**Product**
A top-entry take-out robot for injection moulding machines. It reaches into the open mould from above, takes the moulding and lays it down beside the press.

**Who needs it**
- Small moulding shops that still unload by hand.
- We sell through dealers, who install and service it. Parts that wear should come from ordinary catalogues.

**Volume and cost**
- 200 a year
- Works cost of at most €7,000

**The job**
- Mouldings of up to 3 kg, which stay on the moving half
- Tool centre reaches 550 mm below the platen's top, in at most 0.9 s each way
- Part faces lie up to 680 mm in front of the bolt pattern's middle
- Stripping stroke of at least 180 mm, with both ends settable for each mould
- Part turned 90° to lie flat
- Sideways travel of at least 1,200 mm, covered in at most 1.8 s; set-down place free along it
- One cycle every 15 s, three shifts

**Fits onto**
- Fixed platen: six M12 holes, two columns 250 mm apart, three rows at 60 mm; the pattern's middle is 85 mm behind the platen's inner edge
- EUROMAP 67 socket
- 230 V single phase, 600 W; compressed air at 0.6 MPa

**Limits**
- Raised, nothing hangs below the platen's top or stands over 1,400 mm above it
- At most 200 kg
- Halls at up to 40 °C, with dust and oil mist

**Safety**
- If power or air fails, the arm must not fall and the part must stay held
- The press's stop and guard stop the robot; the robot's stop stops the press

# The design

## What the mould opening asks

The tool parks with its middle 131 mm above the platen, so reaching 550 mm below takes 681 mm of descent. The moving masses are estimates: tool 2 kg, part 3 kg, arm 4 kg, and about 64 kg for everything that crosses the press. The worst case for the structure is the arm at the far end of its crossing, 1,410 mm from the foot's middle.

## Choosing the axes

| Option | At the brief's limits | Result |
|---|---|---|
| Swing arm on the foot | 680 mm radius, quarter turn: set-down 960 mm away | Misses 1,200 mm |
| Crossing by air cylinder | Stops only at its ends | Set-down not free |
| Crossing by toothed belt | Works, but a long belt needs retensioning | Close second |
| **Crossing by servo, rack and pinion** | Stops anywhere | Chosen |
| Descent by one long cylinder | 681 mm in 0.9 s: mean piston speed 0.76 m/s | Over the 0.75 m/s that many plain cylinders allow |
| **Descent in two stages** | Half the piston speed | Chosen |
| Servos on all axes | Three more motors, drives and brakes | Against the cost aim |

The cost aim settles the last row. Only the crossing needs free positions, so stripping, descent and wrist work on air between stops.

## Crossing the press

A steel box beam, 150 x 99 mm once ground, with side walls of 8 mm, stands on a welded pedestal. Its wall is thick enough to tap for the rails. With 64 kg acting 850 mm beyond the gussets, its free part bends by about 0.1 mm (PL³/3EI, I = 5.4 x 10⁶ mm⁴); the twist from the arm's forward reach comes on top. The overhang pulls on the three far foot bolts with about 1.5 kN each on average: 1,210 N m / 0.265 m / 3.

A 400 W motor gives 1.27 N m. Through a 5:1 reducer and an 18 mm pinion radius that makes 1.27 x 5 x 0.95 / 0.018 = 335 N, at 1.13 m/s. Accelerating at 2.7 m/s² takes 173 N plus about 37 N of friction.

Emergency braking sets the motor's size. The overrun switch trips 52 mm before the buffers. At 1,000 N peak, 64 kg stops in 41 mm; a motor of half the size would need 82 mm.

Front rail and rack lie against two rows of dowels reamed in one jig, which keeps the mesh even along the beam.

## Down into the mould and back

A middle stage slides on the kick slide, and the arm slides on the stage. A belt round two idlers on the stage is clamped to the slide on one run and to the arm on the other. Each stage moves 375 mm, so the tool moves 750 mm.

The belt doubles the arm's load at the cylinder: (6 + 2 x 9) x 9.81 = 235 N, plus about 40 N of friction. A 32 mm bore with a 12 mm rod lifts with 414 N. A 25 mm bore would give 247 N, too little to start. The cylinder stands beside the stage; on top of it, it would reach over 1,500 mm.

## Stripping and laying flat

Two 40 x 80 mm aluminium beams, 1,200 mm long, carry the slide over the mould. A 25 mm cylinder moves it 200 mm between absorbers, whose holders can be shifted along a slot.

The wrist holds 3 kg at the cup faces, 130 mm out, and the tool at about 65 mm: 3.8 + 1.3 = 5.1 N m. A 32 mm cylinder on a lever of 26 mm, the same at both ends of the turn, holds with 12.5 N m.

Ten 25 mm cups hold 133 N in shear (10 x 491 mm² x 0.06 MPa x 0.45 friction). A lift at full thrust asks about 50 N: 3 x (9.81 + 6.6). Emergency braking asks 55 N, 3 x √(9.81² + 15.6²), so the friction must not fall below 0.19. On an oily moulding it may: that has to be tested, and may call for more cups.

## When air or power goes

- A sprung pin latches under a catch whenever the arm is up.
- A double check valve on the stage shuts in the lift cylinder at any height.
- A pressure switch bars descent below 0.45 MPa, where the cylinder still lifts with 311 N.
- The air axes' valves spring to centre, so a stop starts no stroke. The ejector's check valve keeps the vacuum.

## Pieces and processes

At 200 a year nothing pays for casting tools, so shapes suit sawing, laser cutting and milling.

| Pieces | Material | Process, and what it asks |
|---|---|---|
| Pedestal, beam, caps | Mild steel S235 | Laser, saw, mill; welded, then ground with 0.5 mm allowance |
| Rack, pinion | Steel C45 | Pinion hobbed, rack milled; the rack's straight bar takes plain screw holes |
| Pulley axles | Steel C45 | Turned |
| Kick beams, middle stage, tool bars | Aluminium 6063-T6 | Extruded with slots, sawn, drilled |
| Carriage, slide, brackets, wrist | Aluminium 6061-T6 | Milled; edge holes tapped in jigs |
| Idler pulleys | Aluminium 6061-T6 | Turned |
| Boxes, trays, flags | Steel DC01 | Laser-cut, bent; boxes welded |
| Arm guard, belt and pulley covers | Aluminium 5052-H32 | Laser-cut, bent where needed |
| Two circuit boards | FR4 | Etched and assembled |

The mass limit settles the carriage and kick beams: in steel they would add about 28 kg and bring the robot to 208 kg.

Bought parts include ball rails of sizes 20 and 15 with wipers, cylinders, M20 absorbers, valves, chains, cups, motor, reducer and drive. The hand pendant that plugs into the control box is bought too: a 24 V panel with display, keys, RS-485 and a stop button of four contacts. It isn't modelled.

## Lines, assembly and service

Motor, encoder and bus cables and one air hose run through a chain behind the beam. Two smaller chains reach the slide, and a fourth feeds the wrist. The valves ride on the carriage, so a single air hose crosses the press.

The pedestal and beam come first, with rails, rack and control box. Then follow the kick frame, drive and slide. The arm is built on a bench and lowered in as one unit, and tool and valve box close the job. Buttons on the throttles and check valve release trapped air before anyone sets a stop.

## Check against the brief

The changes asked for below aren't in the model that follows, and must be made before its release.

- **Part of 3 kg:** met by the sums for the lift and, on dry parts, the cups; for the wrist, met while the part's centre lies within 50 mm of the cup faces. A full-thrust lift then asks 16.4 x (3 x 0.18 + 2 x 0.065) = 11 N m of its 12.5.
- **Depth 550 mm:** met, 619 mm.
- **Descent and rise in 0.9 s:** to be tested. The rise comes to about 0.75 s: 0.57 at speed, plus 0.09 lost in starting and 0.08 in the absorber.
- **Reach 680 mm, stroke 180 mm:** met, 750 and 200 mm; both ends settable.
- **Turn of 90°:** met; it takes 52 mm of the wrist cylinder's 55 mm stroke.
- **Crossing 1,200 mm in 1.8 s:** met, 1,350 mm of travel; 1.5 s by sum. Free set-down is only partly met: it holds along the outer 755 mm, where the arm is clear of the press. Is that enough for the buyer? All 1,200 mm would take a beam 445 mm longer; at 35 kg/m with rails and rack, that adds 16 kg and leaves only about 4 kg below the mass limit.
- **Cycle of 15 s:** met by sum. Two crossings at 1.6 s, four arm strokes at 0.8 s, two kicks at 0.5 s and two turns at 0.4 s make 8.2 s. Three-shift life is to be tested.
- **Platen holes, press socket:** met, with six 13.5 mm holes in columns 250 mm apart and rows at 60 mm, their middle 85 mm from the foot's edge, and a 50-pole EUROMAP 67 socket.
- **230 V, 600 W, air at 0.6 MPa:** met. Accelerating the crossing takes 210 N x 1.13 m/s / 0.95 = 250 W and the 24 V supply gives at most 77 W, which leaves 273 W for losses. The cylinders are sized at 0.6 MPa.
- **Raised envelope:** met with the tool upright, from 12 mm to 1,257 mm above the platen's top, if the part reaches no more than 131 mm below the tool's middle. Flat and empty, it would keep only 1 mm, and a part would hang lower. In turning, the lower cups swing on a radius of 165 mm and would dip 34 mm below the platen's top. So the control turns the tool only beyond the press, once the arm has left its top, and holds it upright while the arm is up or over the press.
- **Mass:** 180 kg estimated; to be weighed.
- **40 °C, dust, oil mist:** to be tested. A fan cools the control box, and through a bare inlet would draw in dust and oil mist. So a bought filter guard of the 120 mm size covers the inlet in the floor, and its cover snaps off to change the mat; the test must include it.
- **Arm and part held:** missed for the arm if the lift's hose bursts or its belt tears (below); otherwise valves and lock provide for both. How long the vacuum lasts is to be tested.
- **Stops both ways:** met in the circuit, on two channels.
- **Catalogue wear parts:** missed for rack, pinion, pulleys and lock catch, which are ours; met for rails, belt, bushes, bearings, cylinders, absorbers and cups. It is met for the wrist too, which turns on hardened shoulder screws, as turned pins would be ours to supply. Rack, pinion and pulleys must become catalogue parts: their sizes have to be chosen, and the beam's holes and dowels, the pinion's key and the pulleys' axles worked out to match. Would the buyer let the catch stay ours?
- **Cost:** not costed; it must be before release.

We accept the first of these weak spots; the others stay open:

- The lift has little force to spare, so low air pressure slows it.
- The hose between check valve and lift cylinder is itself unprotected, as is the belt. Each port of the cylinder must carry its own check valve, with a release button; the valves' pilot lines, and their way along the stage, have to be worked out. Belt and clamps must be shown to hold several times the hardest pull of lift and absorbers. The belt is changed every year, after at most 2.1 million cycles, or sooner if the life test asks for it.
- The lower absorber pushes 55 mm off its block's slot, so the block may settle slightly after setting. Its grip has to be worked out; if it falls short, the block needs a foot with a second slot nut, like the kick's holders.
- The arm's inner stop lies 60 mm to one side of the foot's middle. A centred mould needs an offset tool, unless beam, rails and rack grow by 60 mm (about 2 kg). Which does the buyer want?
- The tool clears the platen by only 12 mm, so a taller one won't park clear. How tall do the buyer's tools and parts get? Depth and height leave room for a pedestal up to 69 mm higher, but its 3 kg and both beam extensions would bring the robot to about 201 kg.

design.py (build123d, millimetres) builds the pieces and their assembly, and ends with product, the parts list, where each made piece names the folder of its shop programs. Part 1 of 5:

FILE: design.py
"""Top-entry take-out robot for an injection moulding machine: servo traverse; kick, telescopic arm and wrist on air."""
import functools
import math
from collections import Counter, defaultdict
from contextlib import contextmanager

from build123d import *


RIGHT, LEFT, BACK, FRONT, UP, DOWN = (1, 0, 0), (-1, 0, 0), (0, 1, 0), (0, -1, 0), (0, 0, 1), (0, 0, -1)
SIDES = (-1, 1)
ORIGIN = (0, 0, 0)

# Threads, clearance holes and sheet
PITCH = {3: 0.5, 4: 0.7, 5: 0.8, 6: 1, 8: 1.25, 10: 1.5, 12: 1.75, 20: 1.5, 22: 1.5, 26: 1.5}
CLEAR = {3: 3.4, 4: 4.5, 5: 5.5, 6: 6.6, 8: 9, 10: 10.5}
COUNTERBORE = {4: 8, 5: 9.5, 6: 11}
PORT_D, PORT_PITCH = 9.7, 0.907  # G1/8
SHEET, TRAY_SHEET, PANEL = 1.5, 2, 3
TAPPED_SHEET, MOUNT_T = 4, 5
CLINCH_HOLE, STANDOFF_HOLE, STANDOFF_H = {3: 4.2, 4: 5.4, 6: 8.7}, 4.2, 10
GRIND = 0.5  # comes off the faces of pedestal and beam after welding
DOWEL_PLAY, DOWEL_LEAD_IN = 0.02, 0.3  # in the piece that slips onto a dowel
EDGE_BREAK = 0.3  # on the cut edges that a hand meets, where the piece is too large to tumble

# Pedestal, from the middle of the foot's underside
FOOT_L, FOOT_W, FOOT_T = 280, 170, 16
PLATEN_HOLES = [(125 * s, y, FOOT_T) for s in SIDES for y in (-60, 0, 60)]  # for M12, into the fixed platen
POST_L, POST_W, POST_H, POST_T = 190, 160, 231, 10
WEB_Y, WEB_T = 72, 8
SEAT_X0, SEAT_X1, SEAT_T = -570, 142, 12 - GRIND
SEAT_Z = FOOT_T + POST_H
GUSSET_L, GUSSET_ROOT, GUSSET_TIP = 465, 144, 28
BEAM_BOLTS = [(x, 38 * s) for x in (120, -140, -335, -530) for s in SIDES]

# Traverse beam, from the middle of its underside
BEAM_X, BEAM_Z = -735, SEAT_Z + SEAT_T - GRIND
BEAM_L, BEAM_W, BEAM_H, BEAM_R = 1900, 150, 100, 10
BEAM_WALL = 8
BEAM_TOP = BEAM_H - GRIND  # ground flat for rails and rack
CAP_T = 10
STOP_Y, STOP_Z, STOP_T, STOP_W = 18, 139.5, 12, 45
STOP_SCREW_Z = (22, 72)
STOP_BOLT_L, BUFFER_L, BUFFER_TIP = 120, 16, 6
# Past either end of the stroke the overrun switch trips after 5, the drive answers in 3 and brakes 64 kg from 1.13 m/s in 41
TRAVERSE_STROKE, OVERRUN, FLAG_MARGIN = 1350, 57, 5

# Profile rails: width, height, counterbore depth, screw; blocks: width, length, top, hole pitch along and across
RAIL = {20: (20, 17.5, 8.5, 5), 15: (15, 12.5, 5.3, 4)}
BLOCK = {20: (44, 77.5, 30, 36, 32), 15: (34, 56.8, 24, 26, 26)}
RAIL_PITCH, RAIL_END = 60, 20
TRAVERSE_RAIL_L, KICK_RAIL_L, ARM_RAIL_L = 1840, 880, 640
TRAVERSE_RAIL_Y = 54

# Rack and pinion, teeth
MODULE, PINION_TEETH, RACK_TEETH, BACKLASH = 1.5, 24, 390, 0.1
PRESSURE_ANGLE = math.radians(20)
TOOTH_PITCH = math.pi * MODULE
RACK_L, RACK_SIDE, RACK_Y = RACK_TEETH * TOOTH_PITCH, 20, -2
RACK_HOLES = [(x, 11, RACK_SIDE) for x in range(-880, 881, 160)]
# Front rail and rack are pushed against two rows of dowels that are reamed in one jig
DATUM_PINS = [(x, y, BEAM_TOP) for y in (RAIL[20][0] / 2 - TRAVERSE_RAIL_Y + 2, RACK_Y + RACK_SIDE - MODULE + 2) for x in range(-870, 871, 290)]
PINION_R = MODULE * PINION_TEETH / 2
PINION_FACE, PINION_L, PINION_HUB, PINION_BORE = 18, 34, 30, 16
PINION_Z, PINION_SCREW_Z = -60, 26
KEY_W, KEY_L, KEYWAY_TO = 5, 25, 10.3  # DIN 6885
REDUCTION = 5

# Carriage, from the middle of its underside over the beam's axis
CARRIAGE_X, CARRIAGE_Z = -280, BEAM_Z + BEAM_TOP + BLOCK[20][2]
TRAVERSE = [BEAM_X - CARRIAGE_X + TRAVERSE_STROKE / 2 * s for s in SIDES]
FRAME_W, CARRIAGE_FRONT, FRAME_BACK = 360, -85, 100
DECK_T, CARRIAGE_H = 20, 32.5
TRAVERSE_BLOCKS = [(100 * a, TRAVERSE_RAIL_Y * b) for a in SIDES for b in SIDES]
FRAME_NUT_Y, FRAME_SINK, BLOCK_SINK = (-55, 70), 11.5, 5
MOTOR_Y, MOTOR_PLATE_T = RACK_Y - PINION_R, 12
MOTOR_PLATE_HOLES = [(54 * a, 44 * b) for a in SIDES for b in SIDES]
PILOT_D, BOLT_CIRCLE, FLANGE_SINK = 50, 70, 5.5  # 60 mm servo flange
FLANGE_HOLES = [(BOLT_CIRCLE / math.sqrt(8) * a, BOLT_CIRCLE / math.sqrt(8) * b) for a in SIDES for b in SIDES]
FINGER_HOLES = [(40 * s, -74) for s in SIDES]
REDUCER_H, MOTOR_FLANGE_T = 103, 8
OVERRUN_SWITCH, ZONE_SWITCH = (104, 81), (80, 93)  # an inner and an outer lane
TRAVERSE_SWITCHES = {name: (x * s, y) for (x, y), names in ((OVERRUN_SWITCH, ("left overrun", "right overrun")), (ZONE_SWITCH, ("outside", "zone"))) for s, name in zip(SIDES, names)}
# Flags on the beam's back: length, screws along it, their height
OVERRUN_FLAG, ZONE_FLAG, OUTSIDE_FLAG = (70, (-20, 20), 82.5), (100, (-35, 35), 67.5), (760, (-360, -120, 120, 360), 67.5)
FLAGS = [*(("Overrun flag", OVERRUN_FLAG, (TRAVERSE_STROKE / 2 + OVERRUN_SWITCH[0] + FLAG_MARGIN + OVERRUN_FLAG[0] / 2) * s) for s in SIDES),
         *((piece, size, (TRAVERSE_STROKE / 2 + ZONE_SWITCH[0] + FLAG_MARGIN - size[0] / 2) * s) for piece, size, s in (("Zone flag", ZONE_FLAG, 1), ("Outside flag", OUTSIDE_FLAG, -1)))]
FLAG_HOLES = [(x + hole, z) for _, (_, holes, z), x in FLAGS for hole in holes]
SWITCH_GAP = 1  # half the reach of an M8 inductive sensor

# Kick frame, from the carriage's top
KICK_Z = CARRIAGE_Z + CARRIAGE_H
KICK_W, KICK_H, KICK_L, SLOT_Z = 40, 80, 1200, 20
KICK_X, INNER_X, FRAME_FRONT = (FRAME_W - KICK_W) / 2, FRAME_W / 2 - KICK_W, FRAME_BACK - KICK_L
KICK_RAIL_Y, KICK_RAIL_Z = -640, KICK_H / 2 + SLOT_Z
SLOT = [(3.25, 0), (3.25, 3), (6.5, 3), (6.5, 9.5), (3.25, 9.5), (3.25, 12)]  # half width, depth
SLOT_LIP, NUT_W, NUT_T, NUT_L, NUT_PITCH = 3, 12, 6, 28, 13
TONGUE_W, TONGUE_H = 6.3, 2.5  # keys a clamped block in its slot against twisting
END_BAR = [(0, -44), (0, 43), (-16, 43, 12), (-29, 36, 5), (-29, -32, 5), (-16, -44, 8)]
END_BAR_T, END_BAR_SINK, BUMPER_X, BUMPER_Z = 29, 6, 124, 8
HOLDER_T, HOLDER_W, HOLDER_Y = 25, 56, (-808.5, -372.5)
HOLDER_FOOT_T, HOLDER_FOOT_H, HOLDER_FOOT_L = 11, 26, 30  # reaches back over a second slot nut
KICK_ABSORBER = (-38, -28)  # from the lower slot's mouth
ANCHOR_T, ANCHOR_HOLES = 8, [(-50, 48), (-32, 48)]
KICK_AXIS = (137, 41)  # the cylinder, from the middle between the rails
KICK, KICK_PORT_Z = (-80, 120), (-12, -253)
KICK_TRAY_HOLES = (-1075, -45)

# Cable chains: width, height, link pitch, outer radius, fixed run, moving run
TRAVERSE_CHAIN = (75, 35, 40, 73.5, 211, 637)
KICK_CHAIN = (35, 22, 33, 74, 766, 196)
ARM_CHAIN = (25, 20, 25, 51, 407, 40)
CHAIN_END_L, CHAIN_END_T, CHAIN_HOLES = 26, 4, (7, 19)
TRAVERSE_LOOP = (-1047, 168, 356.5)
KICK_LOOP_X, KICK_LOOP_Y = (-193.5, -157.5), -826
ARM_LOOP = (-62, 71, 990)
TRAY_X, TRAY_Z, TRAY_L = -1235, 281, 870
TRAY_HOLES = [(x, 26) for x in (-390, -130, 130, 390)]

# Kick slide, from the middle stage's axis at the height of the rails
ARM_Y, SLIDE_Z = -616, KICK_Z + KICK_RAIL_Z
SLIDE_X, SLIDE_T, SLIDE_FRONT, SLIDE_BACK, SLIDE_TOP = INNER_X - BLOCK[20][2], 15, -69, 91, 25
KICK_BLOCK_Y = (46, -39)
SLIDE_END_Z = (-7, 7)
BOSS_T = 15
BRACKET_X0, BRACKET_X1, BRACKET_BACK, BRACKET_TOP, BRACKET_SINK = -68, -44, 20, 130, 9
BRACKET_HOLES = [(-56, z) for z in (-30, 14, 36)]
BRACKET_DOWELS, BRACKET_DOWEL_IN = [(-56, z) for z in (-19, 25)], 10
STAGE_BLOCK_Z = (-45, 80)
LOCK_X, LOCK_Z, LOCK_PLATE_T, LOCK_L, LOCK_STROKE, TOP_SWITCH_Z = 8, 5, 10, 30, 10, 33
LOCK_SIDE, LOCK_PIN_D, LOCK_PIN_OUT, LOCK_PORT_Y, LOCK_GROOVE = 36, 8, 7, 24, (7, -16.5)
LOCK_GUIDE_T, LOCK_BUSH_D, LOCK_SINK = 12, 10, 4.5
LOCK_HOLES = [(12.75 * s, 12.75 * s) for s in SIDES]
LOCK_PLATE_HOLES = [(30, -20), (30, 36)]
GUARD_X0, GUARD_X1, GUARD_BACK, GUARD_Z0, GUARD_Z1 = -71, 40, -9, 51, 375
GUARD_HOLES = [(x, z) for x in (-56, 29) for z in (68, 118)]
GUARD_CLIP = (-18, 364)
GUARD_RELIEF = 3  # its right wall is so much shorter, to clear the lift cylinder's speed controller and hose
NOSE_Y, NOSE_T, NOSE_HOLE_Z = 66, 14, (32, 50)
SHELF_HOLES = [(-100, -42), (-100, -8)]
SLIDE_VALVE = (-69, -90, 50)
# The lift hoses roll in two nested loops between the guard's left wall and the belt cover's
HOSE_LOOP, HOSE_LOOP_R, HOSE_PITCH = (-38, 340), 19, 6.5  # y and z of their middle with the arm up; the inner one's radius
HOSE_ENTRY, HOSE_ENTRY_D, GUARD_GROMMET_D = (-54, 93), 14, 18
TWIN_CLIP_T, TWIN_CLIP_SCREW = 8, 14  # the screw lies so far behind the front hose

# Middle stage: x and y from its axis, heights from the platen
STAGE_W, STAGE_D, STAGE_Z0, STAGE_Z1, STAGE_SLOT_Y = 40, 36, 350, 1142, 8
SIDE_RAIL_Z, BACK_RAIL_Z = 720, 760
LIFT_AXIS, ABSORBER_AXIS = (41, 30), (42, 63)
# Round cylinders: bore, rod, nose thread, outside. The belt halves the lift's force
KICK_BARREL, LIFT_BARREL = (25, 10, 22, 27), (32, 12, 26, 34)
TUBE_D = LIFT_BARREL[3]
HOSE_WAY, HOSE_EXIT_Z = (6, -6), 665  # down the stage's hollow
LUG_W, LUG_H = 41, 26
FOOT_LUG_Z, STOP_BLOCK_Z, STOP_BLOCK_H, HEAD_Z = 532, 614, 32, 1126
CAP_HOLES, CAP_VALVES, STAGE_CAP_T = [(-15, -13.5), (-15, 13.5), (15, -13.5)], [(-4, 3), (-4, 31)], 8
CAP_FRONT = -20
PULLEY_COVER_HOLES = [(x, CAP_FRONT, STAGE_CAP_T / 2) for x in (-39, -21)]
CHECK_VALVE_H, CHECK_VALVE_SINK = 34, 6
ELBOW_D, ELBOW_Z, ELBOW_L = 11, 8, 21  # the check valve's rod-side outlet points down the hose's way
RELEASE_D, RELEASE_H = 5, 3  # buttons that let shut-in air out
CATCH_Z, CATCH_W, CATCH_T, CATCH_HOLE_Z = SLIDE_Z + LOCK_Z + 6, 20, 8, (9, 21)  # 2 above the lock pin
COVER_X, COVER_Z0, COVER_Z1, COVER_HOLES = -53, 843, 1108, [(-3, 861), (-3, 1095)]
PULLEY_Z, PULLEY_D, PULLEY_RIM, PULLEY_W = (372, 1100), 44, 48, 22
BELT_X, BELT_W, BELT_T, BELT_PITCH, BELT_TOOTH = -32, 10, 2.7, 5, 1.2  # AT5
TENSIONER_T, TENSIONER_W, TENSIONER_DROP, BRIDGE_T, STAGE_WALL = 10, 16, 19, 8, 8
AXLE_D, PULLEY_BORE, BEARING_W, AXLE_CAP_T = 9.99, 25.99, 8, 3  # bearing 6000: 10 g6 and 26 M7
AXLE_COLLAR, AXLE_COLLAR_D, AXLE_FLANGE, AXLE_RELIEF = 2.5, 14, (20, 2), (9.6, 1.1)
AXLE_L, PULLEY_SEAT, PULLEY_LIP, PULLEY_TREAD = AXLE_COLLAR + 2 * BEARING_W - 0.2, 1.5, 23, (5.5, 16.5)
CIRCLIP_Z, CIRCLIP_GROOVE = PULLEY_SEAT + 2 * BEARING_W, (27.2, 1.3)  # DIN 472
CLAMP_W, CLAMP_D, CLAMP_BAR, CLAMP_PLATE_T, CLAMP_TEETH = 24, 29, 10, 3, 17  # teeth of either end of the belt
CLAMP_H, CLAMP_MID = 2 * CLAMP_TEETH * BELT_PITCH, 50  # its middle, from the boss that it is screwed on by
CLAMP_HOLES = [(8 * a, CLAMP_MID + z * b) for a in SIDES for b in SIDES for z in (27.5, 72.5)]
CLAMP_BOSS_H, CLAMP_MOUNT = 34, [(23, 11 * s) for s in SIDES]
CLAMP_Y, SLIDE_CLAMP_Z = PULLEY_D / 2 + BELT_T, -51
STAGE_STROKE = 375  # the belt doubles it at the wrist
FIXED_CLIP = (GUARD_X0 + SHEET, HOSE_LOOP[0] - HOSE_LOOP_R - HOSE_PITCH + TWIN_CLIP_SCREW, HOSE_LOOP[1] + 6)  # on the guard
MOVING_CLIP = (COVER_X, HOSE_LOOP[0] + HOSE_LOOP_R + TWIN_CLIP_SCREW, SLIDE_Z + FIXED_CLIP[2] + STAGE_STROKE / 2)  # on the belt cover
# The lift switch's lead hangs in a loop from a clip behind the slide's front to one on the cylinder foot
SLIDE_CLIP, FOOT_CLIP, LEAD_LOOP_Z = (77, 0, -32), (33, -1, 0), 290  # their screws; the loop's bottom with the arm up
LEAD_CLIP_T, LEAD_CLIP_EYE = 1, (-7, 2.5)  # beside the screw, and off the face

# Absorbers, M20 x 1.5: stroke, length of the body
KICK_SHOCK, TOP_SHOCK, BOTTOM_SHOCK, SHOCK_CAP = (30, 100), (50, 170), (80, 143), 12

# Arm: x and y from the middle stage's axis
ARM_SIDE, ARM_WALL, ARM_R, ARM_AXIS_Y, ARM_Z0, ARM_Z1 = 40, 3, 3, 102, 325, 1062
ARM_FRONT, ARM_BACK = ARM_AXIS_Y - ARM_SIDE / 2, ARM_AXIS_Y + ARM_SIDE / 2
SADDLE_Z, SADDLE_Y, SADDLE_T, SADDLE_X1 = 988, STAGE_D / 2 + BLOCK[15][2], 11, 18
SADDLE_BLOCK_Z, SADDLE_POST_Z = (-33, 32), (-60, 0, 63)
SADDLE_DOWELS, SADDLE_DOWEL_IN = [(10, z) for z in SADDLE_POST_Z[::2]], 6
TUBE_SEAT, TUBE_SLOT = ((x, -ARM_SIDE / 2, SADDLE_Z + z - ARM_Z0) for x, z in SADDLE_DOWELS)
TUBE_SEAT_D, TUBE_SLOT_RUN = 4 + DOWEL_PLAY, 2  # the upper dowel may lie 1 off either way along the tube
STRIKER_Z0, STRIKER_Z1, STRIKER_X1, STRIKER_SINK, STRIKER_HOLES = 42, 87, 56, 18, [(57, 78), (71, 78)]
ROD_ARM_Z, ROD_ARM_T, ROD_ARM_SPAN, TWIN_X = 427, 14, 30, (-9, 9)
ROD_ARM_HOLES = [(x, z) for x in TWIN_X for z in (0, ROD_ARM_SPAN)]
FLOAT_L, FLOAT_SOCKET, ROD_TIP = 30, 9, 21  # the lift rod's floating joint
LOOM_CLIP_X, LOOM_CLIP_Z = -13, (410, 570, 730)
CHAIN_PLATE_Z = ARM_LOOP[2] - ARM_CHAIN[5] + sum(CHAIN_HOLES) / 2

# Wrist and tool, from the wrist's pivot
WRIST_Y, WRIST_Z, WRIST, WRIST_PORT_Z = 76, 131, (0, 90), (-25, -106)
CHEEK_T, PIN_D, PIN_L, PIN_PLAY = 8, 10, 60, 0.04
PIN_WASHER_T = 2  # one at either end of the pin's shoulder fills it up to the cheeks
PLUG_Y, PLUG_Z0, PLUG_H = ARM_AXIS_Y - WRIST_Y, ARM_Z0 - WRIST_Z, 60
PLUG_HOLES = [(PLUG_Y + 11 * s, PLUG_Z0 + z) for s in SIDES for z in (14, 46)]
CRANK, SWING = (26, -26), (26, 173)  # the cylinder's two pins
WRIST_STROKE, WRIST_SWITCH_Z = 55, (-45, -91)
WRIST_SPARE = WRIST_STROKE / 2 - CRANK[0]
FLAP_W, FLAP_R, FLAP_L, BUSH_D, BUSH_L = 39.6, 12, 47, 12, 12
FLAP_SLOT, TOE_Y, TOE_Z = ((-8.5, 14, -47), (8.5, 60, 23)), 54, -24
STOP_BAR_Y, STOP_BAR_Z, STOP_BAR_HOLES = (40, 68), (-46, -31), [(55, -37.5), (64, -37.5)]
UPRIGHT_STOP, FLAT_STOP, ANVIL_H = (14, 47), -40, 2
ANVILS = [(*UPRIGHT_STOP, TOE_Z), (0, FLAT_STOP, -FLAP_R)]
CHEEK_BACK, UNION_Z = 72, 30
TOOL_PLATE_T, FLAP_HOLE_X, TOOL_DOWEL_X, TOOL_HOLE_X, TOOL_SINK = 8, (-12, 12), (-30, 30), (-45, 45), 5.2
BAR, BAR_SINK, TOOL_BACK, TOOL_SPOT = 20, 7, -FLAP_L - TOOL_PLATE_T, 1.4
BAR_SLOT = [(3.1, 0), (3.1, 1.8), (5.5, 1.8), (5.5, 3.4), (2.8, 6.1)]  # 20 x 20 profile, slot 6
COLUMN_X, OUTER_CUP_Z, MIDDLE_CUP_Z, CORNER_HOLE = 150, 89, 65, 18
SIDE_CUP_X, SIDE_STRUT_X, SIDE_STRUT_L, SIDE_STRUT_HOLES = -139, -90, 159, (5, 50)
CUP_PLATE_W, CUP_PLATE_H, CUP_PLATE_T, CUP_PLATE_TOP = 72, 50, 15, 20
CUP_PITCH, GALLERY_Y, CUP_SCREW_Z, CUP_SINK = 41, -6, 11, 8

# Hood and valve box, from the middle of the hood at the top of the kick beams
HOOD_X, HOOD_W = -290, 360
HOOD_FRONT, HOOD_KNEE, HOOD_TOP, HOOD_SEAM, HOOD_BACK, HOOD_FLOOR = -55, 142, 200, 151, 220, -70
HOOD_IN = HOOD_W / 2 - SHEET
WINDOW_W, LID_GAP, TAB_GAP = 86, 0.5, 0.2
LID_HOLES = [(s * x, 140) for s in SIDES for x in (130, 148)]
LID_SIDE_HOLE, LID_KNOB = (-40, 124), (166, 35)
HATCH_W, HATCH_H, HATCH_HOLES = 280, 170, [(151 * s, z) for s in SIDES for z in (8, 85, 162)]
GAUGE, THROTTLES, EJECTOR_HOLES, EJECTOR_PORT = (25, 115), [(72, 78), (72, 40)], [(86, 145), (86, 181)], (86, 163)
BEAM_END_HOLES = [(CARRIAGE_X - HOOD_X + KICK_X * s, -KICK_H / 2 + SLOT_Z * t) for s in SIDES for t in SIDES]
MANIFOLD, MANIFOLD_T, MANIFOLD_HOLES = (82.5, 85), 20, [(64 * a, 30 * b) for a in SIDES for b in SIDES]
MANIFOLD_L, MANIFOLD_H, COLLET_L = 142, 76, 6
VALVE_X, VALVE_T, VALVE_HOLES = [19 * (k - 2.5) for k in range(6)], 25, [(5.5 * s, 14 * s) for s in SIDES]
VALVE_BOARD, BOARD_L, BOARD_W, BOARD_T = (-100, 120), 130, 90, 1.6
BOARD_HOLES = [(x, 40 * s) for x in (-60, 0, 60) for s in SIDES]
VALVES = ("kick", "lift", "wrist", "lock", "suction", "blow-off")
VALVE_PIECES = ("Solenoid valve", "Lift valve", "Solenoid valve", "Single valve", "Suction valve", "Single valve")
VALVE_COILS = [1 if piece == "Single valve" else 2 for piece in VALVE_PIECES]
SENSORS = ("wrist upright", "wrist flat", "arm down", "arm up", "kick front", "kick back", "zone", "lock open", "vacuum")
HARD_WIRED = ("arm up", "outside", "left overrun", "right overrun")  # each has a core of its own to the control box
EDGE_PLUG_X, PLUG_RISE = 55, 5
VALVE_PLUGS = {"bus": (-EDGE_PLUG_X, 4), **{name: (EDGE_PLUG_X, 29 - 12 * k) for k, name in enumerate(VALVES)},
               **{name: (12 * k - 52, -30) for k, name in enumerate(SENSORS)}, **{name: (12 * k - 46, 39) for k, name in enumerate(HARD_WIRED[1:])}}
LOOM_D, PLATE_LOOM, FLOOR_LOOM = 36, (-60, 25), (-60, 168)

# Control box, from the middle of its lower front edge
BOX_AT, BOX_L, BOX_D, BOX_H = (-230, 135, 60), 440, 200, 250
HANGER_X, HANGER_T, HANGER_ARM = (-150, 110), 3, 22
HANGER_BEAM_Z, HANGER_BOX_Z = (217, 240), (45, 205)
FAN, FAN_HOLES = (89, 92), [(35.75 * a, 35.75 * b) for a in SIDES for b in SIDES]  # 80 mm fan
FILTER, FILTER_HOLES = (60, BOX_D / 2), [(52.5 * a, 52.5 * b) for a in SIDES for b in SIDES]  # filter guard for 120 mm fans, under the floor
DOOR_HOLES = [(x, z) for x in (-195, 0, 195) for z in (14, BOX_H - 14)]
STOP_BUTTON, RESET_BUTTON = (-150, 180), (-90, 180)
GLANDS, PENDANT_SOCKET = [(35, 205), (70, 205), (105, 205), (105, 40), (70, 160)], (160, 50)
PRESS_SOCKET, PRESS_CUT, PRESS_FLANGE, PRESS_HOLES = (160, 150), (48, 74), 4, [(21 * a, 46 * b) for a in SIDES for b in SIDES]  # EUROMAP 67, housing size 32 A
# Units on the panel: x, z, width, height, depth
DRIVE_UNIT, SUPPLY_UNIT, CONTACTOR_UNIT, BREAKER_UNIT = (170, 122, 50, 160, 135), (56, 122, 40, 110, 110), (2, 122, 45, 80, 80), (-45, 122, 36, 85, 70)
STOP_RELAY, GATE_RELAY = ((x, 122, 22.5, 100, 114) for x in (96, 122))
CONTROL_BOARD, UNIT_LUG_T = (-135, 130), 3.5
EARTH_X, EARTH_Z = (-170, -192, -100, -80), 50  # one screw each for mains, box, door and drive
BOX_EARTH_Y, BEAM_EARTH = 55, (215, BEAM_W / 2, 42)
CONTROL_PLUGS = {"supply": (EDGE_PLUG_X, 27), "contactor": (EDGE_PLUG_X, 13), "drive": (EDGE_PLUG_X, -9), "fan": (EDGE_PLUG_X, -29),
                 "bus": (-EDGE_PLUG_X, -8), "pendant": (-EDGE_PLUG_X, 15), "brake": (-48, -30), "stop": (-35, -30), "air": (-22, -30), "press": (2, -30)}
REGULATOR_X, DUMP_VALVE_X, REGULATOR_Z, REGULATOR_PITCH, REGULATOR_SCREW_Z = -590, -680, 305, 56, 18
AIR_UNIT_HOLES = [(x + REGULATOR_PITCH / 2 * s, REGULATOR_Z + REGULATOR_SCREW_Z) for x in (REGULATOR_X, DUMP_VALVE_X) for s in SIDES]


# ---------------------------------------------------------------- features

FEATURES = []  # holes and threads of the piece that is being built


@functools.cache
def built(make, *sizes):
    """A piece, and its holes and threads."""
    FEATURES.clear()
    return make(*sizes), list(FEATURES)


def facing(point, way, x=None):
    """The place at a point whose z points along way."""
    return Plane(Vector(point), x_dir=x, z_dir=way).location


def along(point, way, distance):
    return tuple(Vector(point) + Vector(way) * distance)


def slab(x0, x1, y0, y1, z0, z1, mode=Mode.ADD):
    with Locations(((x0 + x1) / 2, (y0 + y1) / 2, (z0 + z1) / 2)):
        Box(abs(x1 - x0), abs(y1 - y0), abs(z1 - z0), mode=mode)


def rounds(points, way, d, length, mode=Mode.ADD):
    with Locations(*[facing(point, way) for point in points]):
        Cylinder(d / 2, length, align=(Align.CENTER, Align.CENTER, Align.MIN), mode=mode)


def outline(corners, plane=Plane.XY):
    """A polygon on a plane; a corner's third number is its radius."""
    with BuildSketch() as sketch:
        area = sum(a[0] * b[1] - a[1] * b[0] for a, b in zip(corners, corners[1:] + corners[:1]))
        Polygon(*[c[:2] for c in (corners if area > 0 else corners[::-1])], align=None)
        for u, v, radius in (c for c in corners if len(c) == 3):
            fillet(sketch.vertices().sort_by_distance((u, v, 0))[0], radius)
    return plane * sketch.sketch


def oblong(u0, u1, v0, v1, radius=None):
    return [(u, v, radius) if radius else (u, v) for u, v in ((u0, v0), (u1, v0), (u1, v1), (u0, v1))]


def prism(corners, axis, start, end, mode=Mode.ADD):
    """An outline drawn along x (corners are y, z), y (x, z) or z (x, y)."""
    plane, way = {"x": (Plane.YZ.offset(start), RIGHT), "y": (Plane.XZ.offset(-start), BACK), "z": (Plane.XY.offset(start), UP)}[axis]
    extrude(outline(corners, plane), end - start, dir=way, mode=mode)


def turned(profile, mode=Mode.ADD):
    """A profile of (radius, z) revolved about z."""
    revolve(outline(profile, Plane.XZ), Axis.Z, mode=mode)


def hexagon(flats):
    return [(flats / math.sqrt(3) * math.cos(k * math.pi / 3), flats / math.sqrt(3) * math.sin(k * math.pi / 3)) for k in range(6)]


def folded(path, t):
    """The section of a sheet that lies to the left of a path, bent at an inside radius of t."""
    ways = [(Vector(*b) - Vector(*a)).normalized() for a, b in zip(path, path[1:])]
    near, far = [], []
    for point, before, after in zip(path, ways[:1] + ways, ways + ways[-1:]):
        other = Vector(*point) + Vector(UP).cross(before + after) * (t / (1 + before.dot(after)))
        turn = before.cross(after).Z
        radii = ((), ()) if abs(turn) < 1e-6 else ((2 * t,), (t,)) if turn > 0 else ((t,), (2 * t,))
        near.append((*point, *radii[0]))
        far.append((other.X, other.Y, *radii[1]))
    return near + far[::-1]


def pierce(points, way, d, depth):
    """Holes that are cut with the outline."""
    rounds(points, way, d, depth, Mode.SUBTRACT)


def drill(points, way, d, depth, kind="drill"):
    """Holes that are drilled, reamed, bored or sunk flat."""
    rounds(points, way, d, depth, Mode.SUBTRACT)
    FEATURES.extend({"kind": kind, "at": tuple(p), "way": way, "d": d, "depth": depth} for p in points)


def lead_in(points, way, d, size=0.5):
    """The chamfer at the mouth of a seat."""
    with Locations(*[facing(point, way) for point in points]):
        Cone(d / 2 + size, d / 2, size, align=(Align.CENTER, Align.CENTER, Align.MIN), mode=Mode.SUBTRACT)
    FEATURES.extend({"kind": "chamfer", "at": tuple(p), "way": way, "d": d, "depth": size} for p in points)


def clearance(points, way, screw, depth, sink=0):
    """Through holes for screws, counterbored to the depth of sink."""
    drill(points, way, CLEAR[screw], depth)
    if sink:
        drill(points, way, COUNTERBORE[screw], sink, "sink")


def pin_seat(points, way, d, depth):
    """Holes for dowels, reamed in the jig."""
    drill(points, way, d, depth, "seat")
    lead_in(points, way, d, DOWEL_LEAD_IN)


def break_edges(part, t, size):
    """Chamfers a sheet's outline and cut-outs on both faces; size 0 leaves them as the laser cuts them."""
    if size:
        sides = [face for face in part.faces() if all(abs(edge.length - t) > 0.001 for edge in face.edges())]
        rims = Counter(edge for face in sides for edge in face.edges() if not edge.is_closed)
        chamfer([edge for edge, count in rims.items() if count == 1], size)


def break_ends(part, axis):
    """Chamfers both sawn ends."""
    faces = part.faces().sort_by(axis)
    chamfer(faces[0].edges() + faces[-1].edges(), EDGE_BREAK)


def tap(points, way, d, depth, through=False, pitch=None):
    """Tapped holes; blind ones are drilled three pitches deeper."""
    pitch = pitch or PITCH[d]
    rounds(points, way, d, depth, Mode.SUBTRACT)
    if not through:
        rounds(points, way, d - pitch, depth + 3 * pitch, Mode.SUBTRACT)
    FEATURES.extend({"kind": "tap", "at": tuple(p), "way": way, "d": d, "depth": depth, "pitch": pitch, "through": through} for p in points)


def stud(point, way, d, length, pitch=None):
    """An outside thread."""
    rounds([point], way, d, length)
    FEATURES.append({"kind": "stud", "at": point, "way": way, "d": d, "depth": length, "pitch": pitch or PITCH[d]})


def t_slot(mouth, inward, shape=SLOT):
    """The corners of a slot, for a section that runs anticlockwise."""
    (u, v), (a, b) = mouth, inward
    return [(u + b * w + a * deep, v - a * w + b * deep) for w, deep in [(-w, deep) for w, deep in shape] + shape[::-1]]


def rail_holes(length):
    return [k - length / 2 for k in range(RAIL_END, length, RAIL_PITCH)]


def block_holes(size):
    return [(BLOCK[size][3] / 2 * a, BLOCK[size][4] / 2 * b) for a in SIDES for b in SIDES]


def chain_holes(run):
    """How far a chain's end screws lie from the middle of its loop."""
    return [run - back for back in CHAIN_HOLES]


TRAVERSE_CHAIN_FOOT = [(TRAVERSE_LOOP[0] + x - TRAY_X, TRAVERSE_LOOP[1] - BEAM_W / 2, 0) for x in chain_holes(TRAVERSE_CHAIN[4])]
TRAVERSE_CHAIN_HEAD = [(TRAVERSE_LOOP[0] + x - HOOD_X, TRAVERSE_LOOP[1], HOOD_FLOOR + SHEET) for x in chain_holes(TRAVERSE_CHAIN[5])]
SHELF_H = KICK_H + TRAY_SHEET + 2 * KICK_CHAIN[3] - KICK_RAIL_Z - SLIDE_TOP
KICK_CHAIN_FEET = [(x + KICK_X, KICK_LOOP_Y + y, 0) for x in KICK_LOOP_X for y in chain_holes(KICK_CHAIN[4])]
KICK_CHAIN_HEADS = [(x, KICK_LOOP_Y + y - ARM_Y, SHELF_H + TRAY_SHEET) for x in KICK_LOOP_X for y in chain_holes(KICK_CHAIN[5])]


# ---------------------------------------------------------------- pedestal and beam

def make_foot(stock=0):
    with BuildPart() as p:
        prism(oblong(-FOOT_L / 2, FOOT_L / 2, -FOOT_W / 2, FOOT_W / 2, 3), "z", -stock, FOOT_T)
        drill(PLATEN_HOLES, DOWN, 13.5, FOOT_T + stock)
    return p.part


def make_post_side():
    with BuildPart() as p:
        slab(-POST_T / 2, POST_T / 2, -POST_W / 2, POST_W / 2, 0, POST_H)
    return p.part


def make_post_web():
    with BuildPart() as p:
        slab(POST_T - POST_L / 2, POST_L / 2 - POST_T, -WEB_T / 2, WEB_T / 2, 0, POST_H)
    return p.part


def make_gusset(edge=EDGE_BREAK):
    with BuildPart() as p:
        prism([(0, 0), (-GUSSET_L, 0), (-GUSSET_L, -GUSSET_TIP), (0, -GUSSET_ROOT)], "y", -WEB_T / 2, WEB_T / 2)
        break_edges(p.part, WEB_T, edge)
    return p.part


def make_beam_seat(stock=0, edge=EDGE_BREAK):
    top = SEAT_T + stock
    with BuildPart() as p:
        prism(oblong(SEAT_X0, SEAT_X1, -POST_W / 2, POST_W / 2, 3), "z", 0, top)
        clearance([(x, y, top) for x, y in BEAM_BOLTS], DOWN, 8, top)
        drill([(0, 0, top)], DOWN, CLEAR[8], top)  # vents the post while it is welded
        break_edges(p.part, top, edge)
    return p.part


def make_traverse_beam():
    back = BEAM_W / 2
    with BuildPart() as p:
        prism(oblong(-back, back, 0, BEAM_H, BEAM_R), "x", -BEAM_L / 2, BEAM_L / 2)
        prism(oblong(BEAM_WALL - back, back - BEAM_WALL, BEAM_WALL, BEAM_H - BEAM_WALL, BEAM_R - BEAM_WALL), "x", -BEAM_L / 2, BEAM_L / 2, Mode.SUBTRACT)
        for z in (0, BEAM_TOP):
            slab(-BEAM_L / 2, BEAM_L / 2, -back, back, z, z + GRIND, Mode.SUBTRACT)
        pin_seat(DATUM_PINS, DOWN, 4, BEAM_WALL)
        tap([(x, TRAVERSE_RAIL_Y * s, BEAM_TOP) for s in SIDES for x in rail_holes(TRAVERSE_RAIL_L)], DOWN, 5, BEAM_WALL, True)
        tap([(x, RACK_Y + y, BEAM_TOP) for x, y, _ in RACK_HOLES], DOWN, 5, BEAM_WALL, True)
        tap([(x - BEAM_X, y, GRIND) for x, y in BEAM_BOLTS], UP, 8, BEAM_WALL, True)
        tap([((BEAM_L / 2 - 12) * s, 0, BEAM_TOP) for s in SIDES], DOWN, 8, BEAM_WALL, True)
        # the back wall carries chain tray, filter regulator, dump valve, flags and control box
        tap([(TRAY_X + x - BEAM_X, back, TRAY_Z + z - BEAM_Z) for x, z in TRAY_HOLES], FRONT, 5, BEAM_WALL, True)
        tap([(x - BEAM_X, back, z - BEAM_Z) for x, z in AIR_UNIT_HOLES], FRONT, 5, BEAM_WALL, True)
        tap([(x, back, z) for x, z in FLAG_HOLES], FRONT, 4, BEAM_WALL, True)
        tap([(BOX_AT[0] + x - HANGER_ARM - BEAM_X, back, BOX_AT[2] + z - BEAM_Z) for x in HANGER_X for z in HANGER_BEAM_Z], FRONT, 6, BEAM_WALL, True)
        tap([BEAM_EARTH], FRONT, 4, BEAM_WALL, True)
    return p.part


def make_beam_cap():
    """Closes either end of the beam; it has holes for a stop plate on either side."""
    with BuildPart() as p:
        prism(oblong(-BEAM_W / 2, BEAM_W / 2, 0, BEAM_H - 1, 3), "x", 0, CAP_T)
        tap([(CAP_T, STOP_Y * s, z) for s in SIDES for z in STOP_SCREW_Z], LEFT, 8, CAP_T, True)
    return p.part


def make_stop_plate():
    half, top = STOP_W / 2, STOP_Z + 17.5
    with BuildPart() as p:
        prism([(-half, 4, 2), (half, 4, 2), (half, top, 12), (-half, top, 12)], "x", 0, STOP_T)
        clearance([(STOP_T, 0, z) for z in STOP_SCREW_Z], LEFT, 8, STOP_T)
        tap([(STOP_T, 0, STOP_Z)], LEFT, 12, STOP_T, True)
    return p.part


def make_rack():
    """Its pitch line is the x axis, and it ends in the middle of a gap."""
    tip, root = -MODULE, 1.25 * MODULE
    wide, narrow = (TOOTH_PITCH / 4 - y * math.tan(PRESSURE_ANGLE) for y in (tip, root))
    gaps = [(k * TOOTH_PITCH - RACK_L / 2 + x, y) for k in range(RACK_TEETH + 1) for x, y in ((-wide, tip), (-narrow, root), (narrow, root), (wide, tip))]
    with BuildPart() as p:
        prism([(-RACK_L / 2, root), *gaps[2:-2], (RACK_L / 2, root), (RACK_L / 2, tip + RACK_SIDE), (-RACK_L / 2, tip + RACK_SIDE)], "z", 0, RACK_SIDE)
        clearance(RACK_HOLES, DOWN, 5, RACK_SIDE)  # for low heads: it is too long to counterbore, and countersinks would draw it off its dowels
    return p.part


def flag(path, length, holes, edge=0):
    """Its slots set the switching point 3 either way."""
    with BuildPart() as p:
        prism(folded([*path, (0, -9)], TRAY_SHEET), "x", -length / 2, length / 2)
        with BuildSketch(Plane.XZ), Locations(*[(x, 0) for x in holes]):
            SlotCenterToCenter(6, CLEAR[4])
        extrude(amount=-TRAY_SHEET, mode=Mode.SUBTRACT)
        break_edges(p.part, TRAY_SHEET, edge)
    return p.part


def make_overrun_flag():
    return flag([(12, 20), (0, 20)], *OVERRUN_FLAG[:2])  # under the inner switches only


def leaning_flag(size, edge=0):
    return flag([(27, 35), (13, 35), (0, 11)], *size[:2], edge)  # leans out under the outer switches only


def make_zone_flag():
    """The arm may descend over the mould."""
    return leaning_flag(ZONE_FLAG)


def make_outside_flag(edge=EDGE_BREAK):
    """The arm is clear of the press, and may descend anywhere along it."""
    return leaning_flag(OUTSIDE_FLAG, edge)


def make_traverse_tray(edge=EDGE_BREAK):
    with BuildPart() as p:
        prism(folded([(0, 34), (0, 0), (137, 0), (137, 18)], TRAY_SHEET), "x", -TRAY_L / 2, TRAY_L / 2)
        pierce([(x, 0, z) for x, z in TRAY_HOLES], BACK, CLEAR[5], TRAY_SHEET)
        pierce(TRAVERSE_CHAIN_FOOT, UP, CLINCH_HOLE[3], TRAY_SHEET)
        break_edges(p.part, TRAY_SHEET, edge)
    return p.part


# ---------------------------------------------------------------- carriage and kick frame

def make_carriage():
    half = FRAME_W / 2
    with BuildPart() as p:
        prism(oblong(-half, half, CARRIAGE_FRONT, FRAME_BACK, 1), "z", 0, CARRIAGE_H)
        slab(-INNER_X, INNER_X, CARRIAGE_FRONT, FRAME_BACK, DECK_T, CARRIAGE_H, Mode.SUBTRACT)
        pierce([(0, MOTOR_Y, 0)], UP, PILOT_D + 6, DECK_T)
        clearance([(x + a, y + b, DECK_T) for x, y in TRAVERSE_BLOCKS for a, b in block_holes(20)], DOWN, 5, DECK_T, BLOCK_SINK)
        clearance([(KICK_X * s, y + NUT_PITCH / 2 * t, 0) for s in SIDES for y in FRAME_NUT_Y for t in SIDES], UP, 6, CARRIAGE_H, FRAME_SINK)
        tap([(x, MOTOR_Y + y, DECK_T) for x, y in MOTOR_PLATE_HOLES], DOWN, 6, DECK_T, True)
        tap([(x, y, DECK_T) for x, y in TRAVERSE_SWITCHES.values()], DOWN, 8, DECK_T, True, pitch=1)
        tap([(x, y, 0) for x, y in FINGER_HOLES], UP, 4, 9)
        tap([(half, y, 24) for y in (28, 48)], LEFT, 5, 10)  # for the transport lock
    return p.part


def make_finger_guard():
    """Closes the gaps over the front rail and beside the rack, so that no finger reaches the pinion."""
    with BuildPart() as p:
        prism(folded([(58, -27), (58, 0), (-58, 0), (-58, -27)], TRAY_SHEET), "y", -38, -5)
        slab(-50, 50, CARRIAGE_FRONT + 3, -38, -TRAY_SHEET, 0)
        pierce([(0, MOTOR_Y, 0)], DOWN, PILOT_D + 6, TRAY_SHEET)
        pierce([(x, y, 0) for x, y in FINGER_HOLES], DOWN, CLEAR[4], TRAY_SHEET)
    return p.part


def make_motor_plate():
    """Its wide holes let the pinion be set into the rack."""
    with BuildPart() as p:
        prism(oblong(-66, 66, -55, 55, 6), "z", 0, MOTOR_PLATE_T)
        drill([(0, 0, MOTOR_PLATE_T)], DOWN, PILOT_D, MOTOR_PLATE_T, "bore")  # H7, for the reducer's pilot
        lead_in([(0, 0, MOTOR_PLATE_T)], DOWN, PILOT_D)
        drill([(x, y, MOTOR_PLATE_T) for x, y in MOTOR_PLATE_HOLES], DOWN, 7.5, MOTOR_PLATE_T)
        clearance([(x, y, 0) for x, y in FLANGE_HOLES], UP, 5, MOTOR_PLATE_T, FLANGE_SINK)
    return p.part


def make_pinion():
    base, root, tip = PINION_R * math.cos(PRESSURE_ANGLE), PINION_R - 1.25 * MODULE, PINION_R + MODULE

    def flank(tooth, side, radius):
        roll = math.acos(min(base / radius, 1))
        half = (TOOTH_PITCH / 2 - BACKLASH) / (2 * PINION_R) + math.tan(PRESSURE_ANGLE) - PRESSURE_ANGLE - math.tan(roll) + roll
        angle = tooth * math.tau / PINION_TEETH + side * half
        return radius * math.cos(angle), radius * math.sin(angle)

    with BuildPart() as p:
        with BuildSketch():
            with BuildLine():
                for k in range(PINION_TEETH):
                    for side in SIDES:
                        Line(flank(k, side, root), flank(k, side, base))
                        Spline([flank(k, side, base + (tip - base) * i / 4) for i in range(5)])
                    RadiusArc(flank(k, 1, tip), flank(k, -1, tip), tip)
                    RadiusArc(flank(k + 1, -1, root), flank(k, 1, root), root)
            make_face()
        extrude(amount=PINION_FACE)
        rounds([ORIGIN], UP, PINION_HUB, PINION_L)
        pierce([ORIGIN], UP, PINION_BORE, PINION_L)  # H7
        lead_in([(0, 0, PINION_L)], DOWN, PINION_BORE)
        slab(0, KEYWAY_TO, -KEY_W / 2, KEY_W / 2, 0, PINION_L, Mode.SUBTRACT)
        tap([(PINION_HUB / 2, 0, PINION_SCREW_Z)], LEFT, 5, 5, True)
    return p.part


def kick_beam_section():
    """Outline and voids, x and z: two slots in each side, one below, and a plain top."""
    w, h = KICK_W / 2, KICK_H / 2
    rim = [(-w, 1 - h), (1 - w, -h), *t_slot((0, -h), (0, 1)), (w - 1, -h), (w, 1 - h), *t_slot((w, -SLOT_Z), (-1, 0)), *t_slot((w, SLOT_Z), (-1, 0)),
           (w, h - 1), (w - 1, h), (1 - w, h), (-w, h - 1), *t_slot((-w, SLOT_Z), (1, 0)), *t_slot((-w, -SLOT_Z), (1, 0))]
    return rim, [oblong(3 - w, w - 3, -10.5, 10.5), oblong(3 - w, w - 3, 29.5, h - 4)]


def kick_profile():
    rim, voids = kick_beam_section()
    prism(rim, "y", FRAME_FRONT, FRAME_BACK)
    for void in voids:
        prism(void, "y", FRAME_FRONT, FRAME_BACK, Mode.SUBTRACT)
    tap([(0, FRAME_FRONT, SLOT_Z * s) for s in SIDES], BACK, 6, 16)
    tap([(0, FRAME_BACK, SLOT_Z * s) for s in SIDES], FRONT, 6, 16)


def make_kick_beam():
    with BuildPart() as p:
        kick_profile()
    return p.part


def make_tray_beam():
    """The left kick beam, which carries the chain tray."""
    with BuildPart() as p:
        kick_profile()
        tap([(0, y, KICK_H / 2) for y in KICK_TRAY_HOLES], DOWN, 4, 4, True)
        drill([(x, y, KICK_H / 2) for x, y, _ in KICK_CHAIN_FEET[2:]], DOWN, 8, 4)  # under the chain's nuts
    return p.part


def make_end_bar():
    screws = [(KICK_X * s, -END_BAR_T, SLOT_Z * t) for s in SIDES for t in SIDES] + [(BUMPER_X, -END_BAR_T, BUMPER_Z)]
    with BuildPart() as p:
        prism(END_BAR, "x", -FRAME_W / 2, FRAME_W / 2)
        break_ends(p.part, Axis.X)
        clearance(screws, BACK, 6, END_BAR_T, END_BAR_SINK)
        lead_in(screws, BACK, COUNTERBORE[6], EDGE_BREAK)
    return p.part


def make_name_plate():
    with BuildPart() as p:
        prism(oblong(-93, 93, -20, 20, 2), "y", -PANEL, 0)
    return p.part


def nut_bar(length, holes, screw):
    with BuildPart() as p:
        slab(-length / 2, length / 2, -NUT_W / 2, NUT_W / 2, -NUT_T, 0)
        tap([(x, 0, 0) for x in holes], DOWN, screw, NUT_T, True)
    return p.part


def make_nut_strip():
    return nut_bar(KICK_RAIL_L, rail_holes(KICK_RAIL_L), 5)


def make_slot_nut():
    return nut_bar(NUT_L, [NUT_PITCH / 2 * s for s in SIDES], 6)


def make_stop_holder():
    """Clamped in the right beam's lower slot, wherever the mould needs the kick to end; its foot keeps the rod and the absorber from twisting it."""
    end = HOLDER_T / 2 + HOLDER_FOOT_L
    with BuildPart() as p:
        prism([(0, -44, 3), (0, 26), (-22, 26, 8), (-22, 60, 2), (-74, 60, 2), (-74, 22, 2), (-HOLDER_W, 10, 8), (-HOLDER_W, -44, 3)], "y", -HOLDER_T / 2, HOLDER_T / 2)
        tap([(KICK_ABSORBER[0], -HOLDER_T / 2, KICK_ABSORBER[1])], BACK, 20, HOLDER_T, True)
        tap([(x, -HOLDER_T / 2, z) for x, z in ANCHOR_HOLES], BACK, 5, 14)
        slab(-HOLDER_FOOT_T, 0, HOLDER_T / 2, end, -HOLDER_FOOT_H / 2, HOLDER_FOOT_H / 2)
        slab(0, TONGUE_H, -HOLDER_T / 2, end, -TONGUE_W / 2, TONGUE_W / 2)
        for y, grip in ((0, HOLDER_W), (HOLDER_FOOT_L, HOLDER_FOOT_T)):
            clearance([(TONGUE_H, y + NUT_PITCH / 2 * s, 0) for s in SIDES], LEFT, 6, grip + TONGUE_H)
    return p.part


def make_rod_anchor():
    x, z = KICK_AXIS[0] - INNER_X, KICK_AXIS[1] + 2 * SLOT_Z
    with BuildPart() as p:
        prism([(-60, 38, 2), (-22, 38, 2), (-22, 64, 5), (x + 14, 64, 2), (x + 14, z + 14, 8), (x - 14, z + 14, 8), (-60, 60, 4)], "y", -ANCHOR_T, 0)
        clearance([(u, 0, v) for u, v in ANCHOR_HOLES], FRONT, 5, ANCHOR_T)
        clearance([(x, 0, z)], FRONT, 10, ANCHOR_T)
    return p.part

def make_kick_tray(edge=EDGE_BREAK):
    with BuildPart() as p:
        prism(folded([(-55, 36), (-55, 0), (24, 0), (24, 14)], TRAY_SHEET), "y", FRAME_FRONT + 2, -30)
        pierce([(0, y, 0) for y in KICK_TRAY_HOLES] + [(-26, KICK_TRAY_HOLES[0], 0)], UP, CLEAR[4], TRAY_SHEET)
        pierce(KICK_CHAIN_FEET, UP, CLINCH_HOLE[3], TRAY_SHEET)
        break_edges(p.part, TRAY_SHEET, edge)
    return p.part


# ---------------------------------------------------------------- kick slide

def slide_side(corners, side):
    prism(corners, "x", -SLIDE_T / 2, SLIDE_T / 2)
    clearance([(-side * SLIDE_T / 2, y + a, b) for y in KICK_BLOCK_Y for a, b in block_holes(20)], (side, 0, 0), 5, SLIDE_T)
    tap([(0, SLIDE_FRONT, z) for z in SLIDE_END_Z], BACK, 5, 12)


def make_slide_left():
    with BuildPart() as p:
        slide_side(oblong(SLIDE_FRONT, SLIDE_BACK, -SLIDE_TOP, SLIDE_TOP), -1)
        tap([(x + SLIDE_X - SLIDE_T / 2, y, SLIDE_TOP) for x, y in SHELF_HOLES], DOWN, 4, 10)
    return p.part


def make_slide_right():
    """Its skirt meets the kick absorbers, and its ear carries the cylinder."""
    with BuildPart() as p:
        slide_side([(SLIDE_FRONT, -80), (SLIDE_BACK, -80), (SLIDE_BACK, SLIDE_TOP), (NOSE_Y + 12, 59, 4), (NOSE_Y - 12, 59, 4), (NOSE_Y - 22, SLIDE_TOP, 8), (SLIDE_FRONT, SLIDE_TOP)], 1)
        clearance([(-SLIDE_T / 2, NOSE_Y, z) for z in NOSE_HOLE_Z], RIGHT, 5, SLIDE_T)
    return p.part


def make_slide_front():
    face, boss = -SLIDE_T, -SLIDE_T - BOSS_T
    with BuildPart() as p:
        prism([(-SLIDE_X, -SLIDE_TOP), (-70, -40), (SLIDE_X, -40), (SLIDE_X, SLIDE_TOP), (92, 40), (62, 40, 12), (40, 50), (-78, 50), (-SLIDE_X, SLIDE_TOP)], "y", face, 0)
        prism([(-78, 50), (-78, 30), (-50, -17), (-40, -17), (-40, 50)], "y", boss, face)
        prism(oblong(62, 92, 5, 40), "y", boss, face)
        prism(oblong(-18, -14, -40, 50), "y", face - 4, face)
        clearance([(x, 0, z) for x, z in BRACKET_HOLES[:1]], FRONT, 6, SLIDE_T)
        clearance([(x, boss, z) for x, z in BRACKET_HOLES[1:]], BACK, 6, -boss, BOSS_T)
        clearance([((SLIDE_X - SLIDE_T / 2) * s, 0, z) for s in SIDES for z in SLIDE_END_Z] + [(x, 0, z) for x, z in LOCK_PLATE_HOLES], FRONT, 5, SLIDE_T)
        drill([(LOCK_X, 0, TOP_SWITCH_Z)], FRONT, 14, SLIDE_T)
        tap([(LOCK_X + x, 0, LOCK_Z + z) for x, z in LOCK_HOLES], FRONT, 4, 9)
        pin_seat([(x, 0, z) for x, z in BRACKET_DOWELS], FRONT, 6 + DOWEL_PLAY, 7.5)
        tap([(SLIDE_VALVE[0], SLIDE_VALVE[1] - SLIDE_FRONT, SLIDE_VALVE[2])], DOWN, 5, 8)
        tap([SLIDE_CLIP], FRONT, 3, 6)
    return p.part


def make_arm_bracket():
    """Carries the middle stage's blocks and the belt's fixed clamp; the belt cover runs down its groove, and the lift hoses dip into its top."""
    width = BRACKET_X1 - BRACKET_X0
    with BuildPart() as p:
        slab(BRACKET_X0, BRACKET_X1, SLIDE_FRONT, BRACKET_BACK, -80, BRACKET_TOP)
        prism([(-45, -30, 8), (-19, -30, 8), (-19, BRACKET_TOP), (-45, BRACKET_TOP)], "x", BRACKET_X1 - 11, BRACKET_X1, Mode.SUBTRACT)
        slab(BRACKET_X1 - 3, BRACKET_X1, BLOCK[15][0] / 2, BRACKET_BACK, -80, BRACKET_TOP, Mode.SUBTRACT)  # lets the arm's belt clamp pass
        pierce([(BRACKET_X0, HOSE_LOOP[0], HOSE_LOOP[1] - STAGE_STROKE / 2)], RIGHT, 70, width)
        drill([(BRACKET_X1, *HOSE_ENTRY)], LEFT, HOSE_ENTRY_D, width)
        for x, way in ((BRACKET_X0, RIGHT), (BRACKET_X1, LEFT)):
            lead_in([(x, *HOSE_ENTRY)], way, HOSE_ENTRY_D)
        pin_seat([(x, SLIDE_FRONT, z) for x, z in BRACKET_DOWELS], BACK, 6, BRACKET_DOWEL_IN + 2)
        clearance([(BRACKET_X0, b, z + a) for z in STAGE_BLOCK_Z for a, b in block_holes(15)], RIGHT, 4, width, BRACKET_SINK)
        tap([(BRACKET_X1, -CLAMP_Y - y, SLIDE_CLAMP_Z + z) for y, z in CLAMP_MOUNT], LEFT, 5, 13)
        tap([(x, SLIDE_FRONT, z) for x, z in BRACKET_HOLES], BACK, 6, 17)
        tap([(x, SLIDE_FRONT, z) for x, z in GUARD_HOLES[:2]], BACK, 4, 10)
        tap([(ARM_LOOP[0], BRACKET_BACK, ARM_LOOP[2] - SLIDE_Z - z) for z in chain_holes(ARM_CHAIN[4])], FRONT, 3, 8)
    return p.part


def make_lock_plate():
    """Stands round the lock cylinder, and carries the top switch and the guard."""
    side, low, high = LOCK_X + LOCK_SIDE / 2 + 1, LOCK_Z - LOCK_SIDE / 2 - 1, LOCK_Z + LOCK_SIDE / 2 + 1
    with BuildPart() as p:
        prism([(18, -30, 2), (36.5, -30, 2), (36.5, BRACKET_TOP, 2), (-11, BRACKET_TOP, 2), (-11, high, 2), (side, high, 5.5), (side, low, 5.5), (18, low, 2)], "y", 0, LOCK_PLATE_T)
        tap([(x, 0, z) for x, z in LOCK_PLATE_HOLES], BACK, 5, LOCK_PLATE_T, True)
        tap([(x, 0, z) for x, z in GUARD_HOLES[2:]], BACK, 4, LOCK_PLATE_T, True)
        tap([(LOCK_X, 0, TOP_SWITCH_Z)], BACK, 8, LOCK_PLATE_T, True, pitch=1)
    return p.part


def make_lock_guide():
    """Its bush carries the lock pin to within 1 of the catch, so that the arm's weight stays off the cylinder's gland."""
    half = LOCK_SIDE / 2
    with BuildPart() as p:
        prism(oblong(-half, half, -half, half, 4), "y", 0, LOCK_GUIDE_T)
        drill([(0, LOCK_GUIDE_T, 0)], FRONT, LOCK_BUSH_D, LOCK_GUIDE_T, "ream")
        lead_in([(0, LOCK_GUIDE_T, 0)], FRONT, LOCK_BUSH_D)
        clearance([(x, LOCK_GUIDE_T, z) for x, z in LOCK_HOLES], FRONT, 4, LOCK_GUIDE_T, LOCK_SINK)
    return p.part


def make_nose_bracket():
    x, z = KICK_AXIS[0] - SLIDE_X, KICK_AXIS[1]
    with BuildPart() as p:
        prism([(0, z - 17), (x + 17, z - 17, 6), (x + 17, z + 17, 6), (0, z + 17)], "y", -NOSE_T / 2, NOSE_T / 2)
        tap([(x, -NOSE_T / 2, z)], BACK, 22, NOSE_T, True)  # ISO 6432 nose, M22 x 1.5
        tap([(0, 0, v) for v in NOSE_HOLE_Z], RIGHT, 5, 12)
    return p.part


def make_chain_shelf():
    with BuildPart() as p:
        prism(folded([(-212, SHELF_H), (-122, SHELF_H), (-122, 0), (-92, 0)], TRAY_SHEET), "y", -56, 0)
        pierce([(x, y, 0) for x, y in SHELF_HOLES], UP, CLEAR[4], TRAY_SHEET)
        pierce(KICK_CHAIN_HEADS, DOWN, CLINCH_HOLE[3], TRAY_SHEET)
    return p.part


def make_arm_guard(edge=EDGE_BREAK):
    front = SLIDE_FRONT - SHEET
    with BuildPart() as p:
        prism(folded([(GUARD_X0, GUARD_BACK), (GUARD_X0, front), (GUARD_X1, front), (GUARD_X1, GUARD_BACK - GUARD_RELIEF)], SHEET), "z", GUARD_Z0, GUARD_Z1)
        pierce([(x, front, z) for x, z in GUARD_HOLES], BACK, CLEAR[4], SHEET)
        pierce([(GUARD_X1, *GUARD_CLIP)], LEFT, CLEAR[4], SHEET)
        pierce([(GUARD_X0, *HOSE_ENTRY)], RIGHT, GUARD_GROMMET_D, SHEET)
        pierce([FIXED_CLIP], LEFT, CLEAR[3], SHEET)
        break_edges(p.part, SHEET, edge)
    return p.part


# ---------------------------------------------------------------- middle stage

def stage_section():
    """Outline and void, x and y: a slot on the right, two sight grooves, and walls thick enough to tap for the rails."""
    w, d = STAGE_W / 2, STAGE_D / 2
    rim = [(-w, 1 - d), (1 - w, -d), (12, -d), (13, 1 - d), (14, -d), (w - 1, -d), (w, 1 - d), (w, -8), (w - 1, -7), (w, -6),
           *t_slot((w, STAGE_SLOT_Y), (-1, 0)), (w, d - 1), (w - 1, d), (1 - w, d), (-w, d - 1)]
    return rim, [[(-12, -9), (-9, -12), (11, -12), (11, -8), (15, -8), (15, -2), (5, -2), (5, 11), (-10, 11), (-12, 9)]]
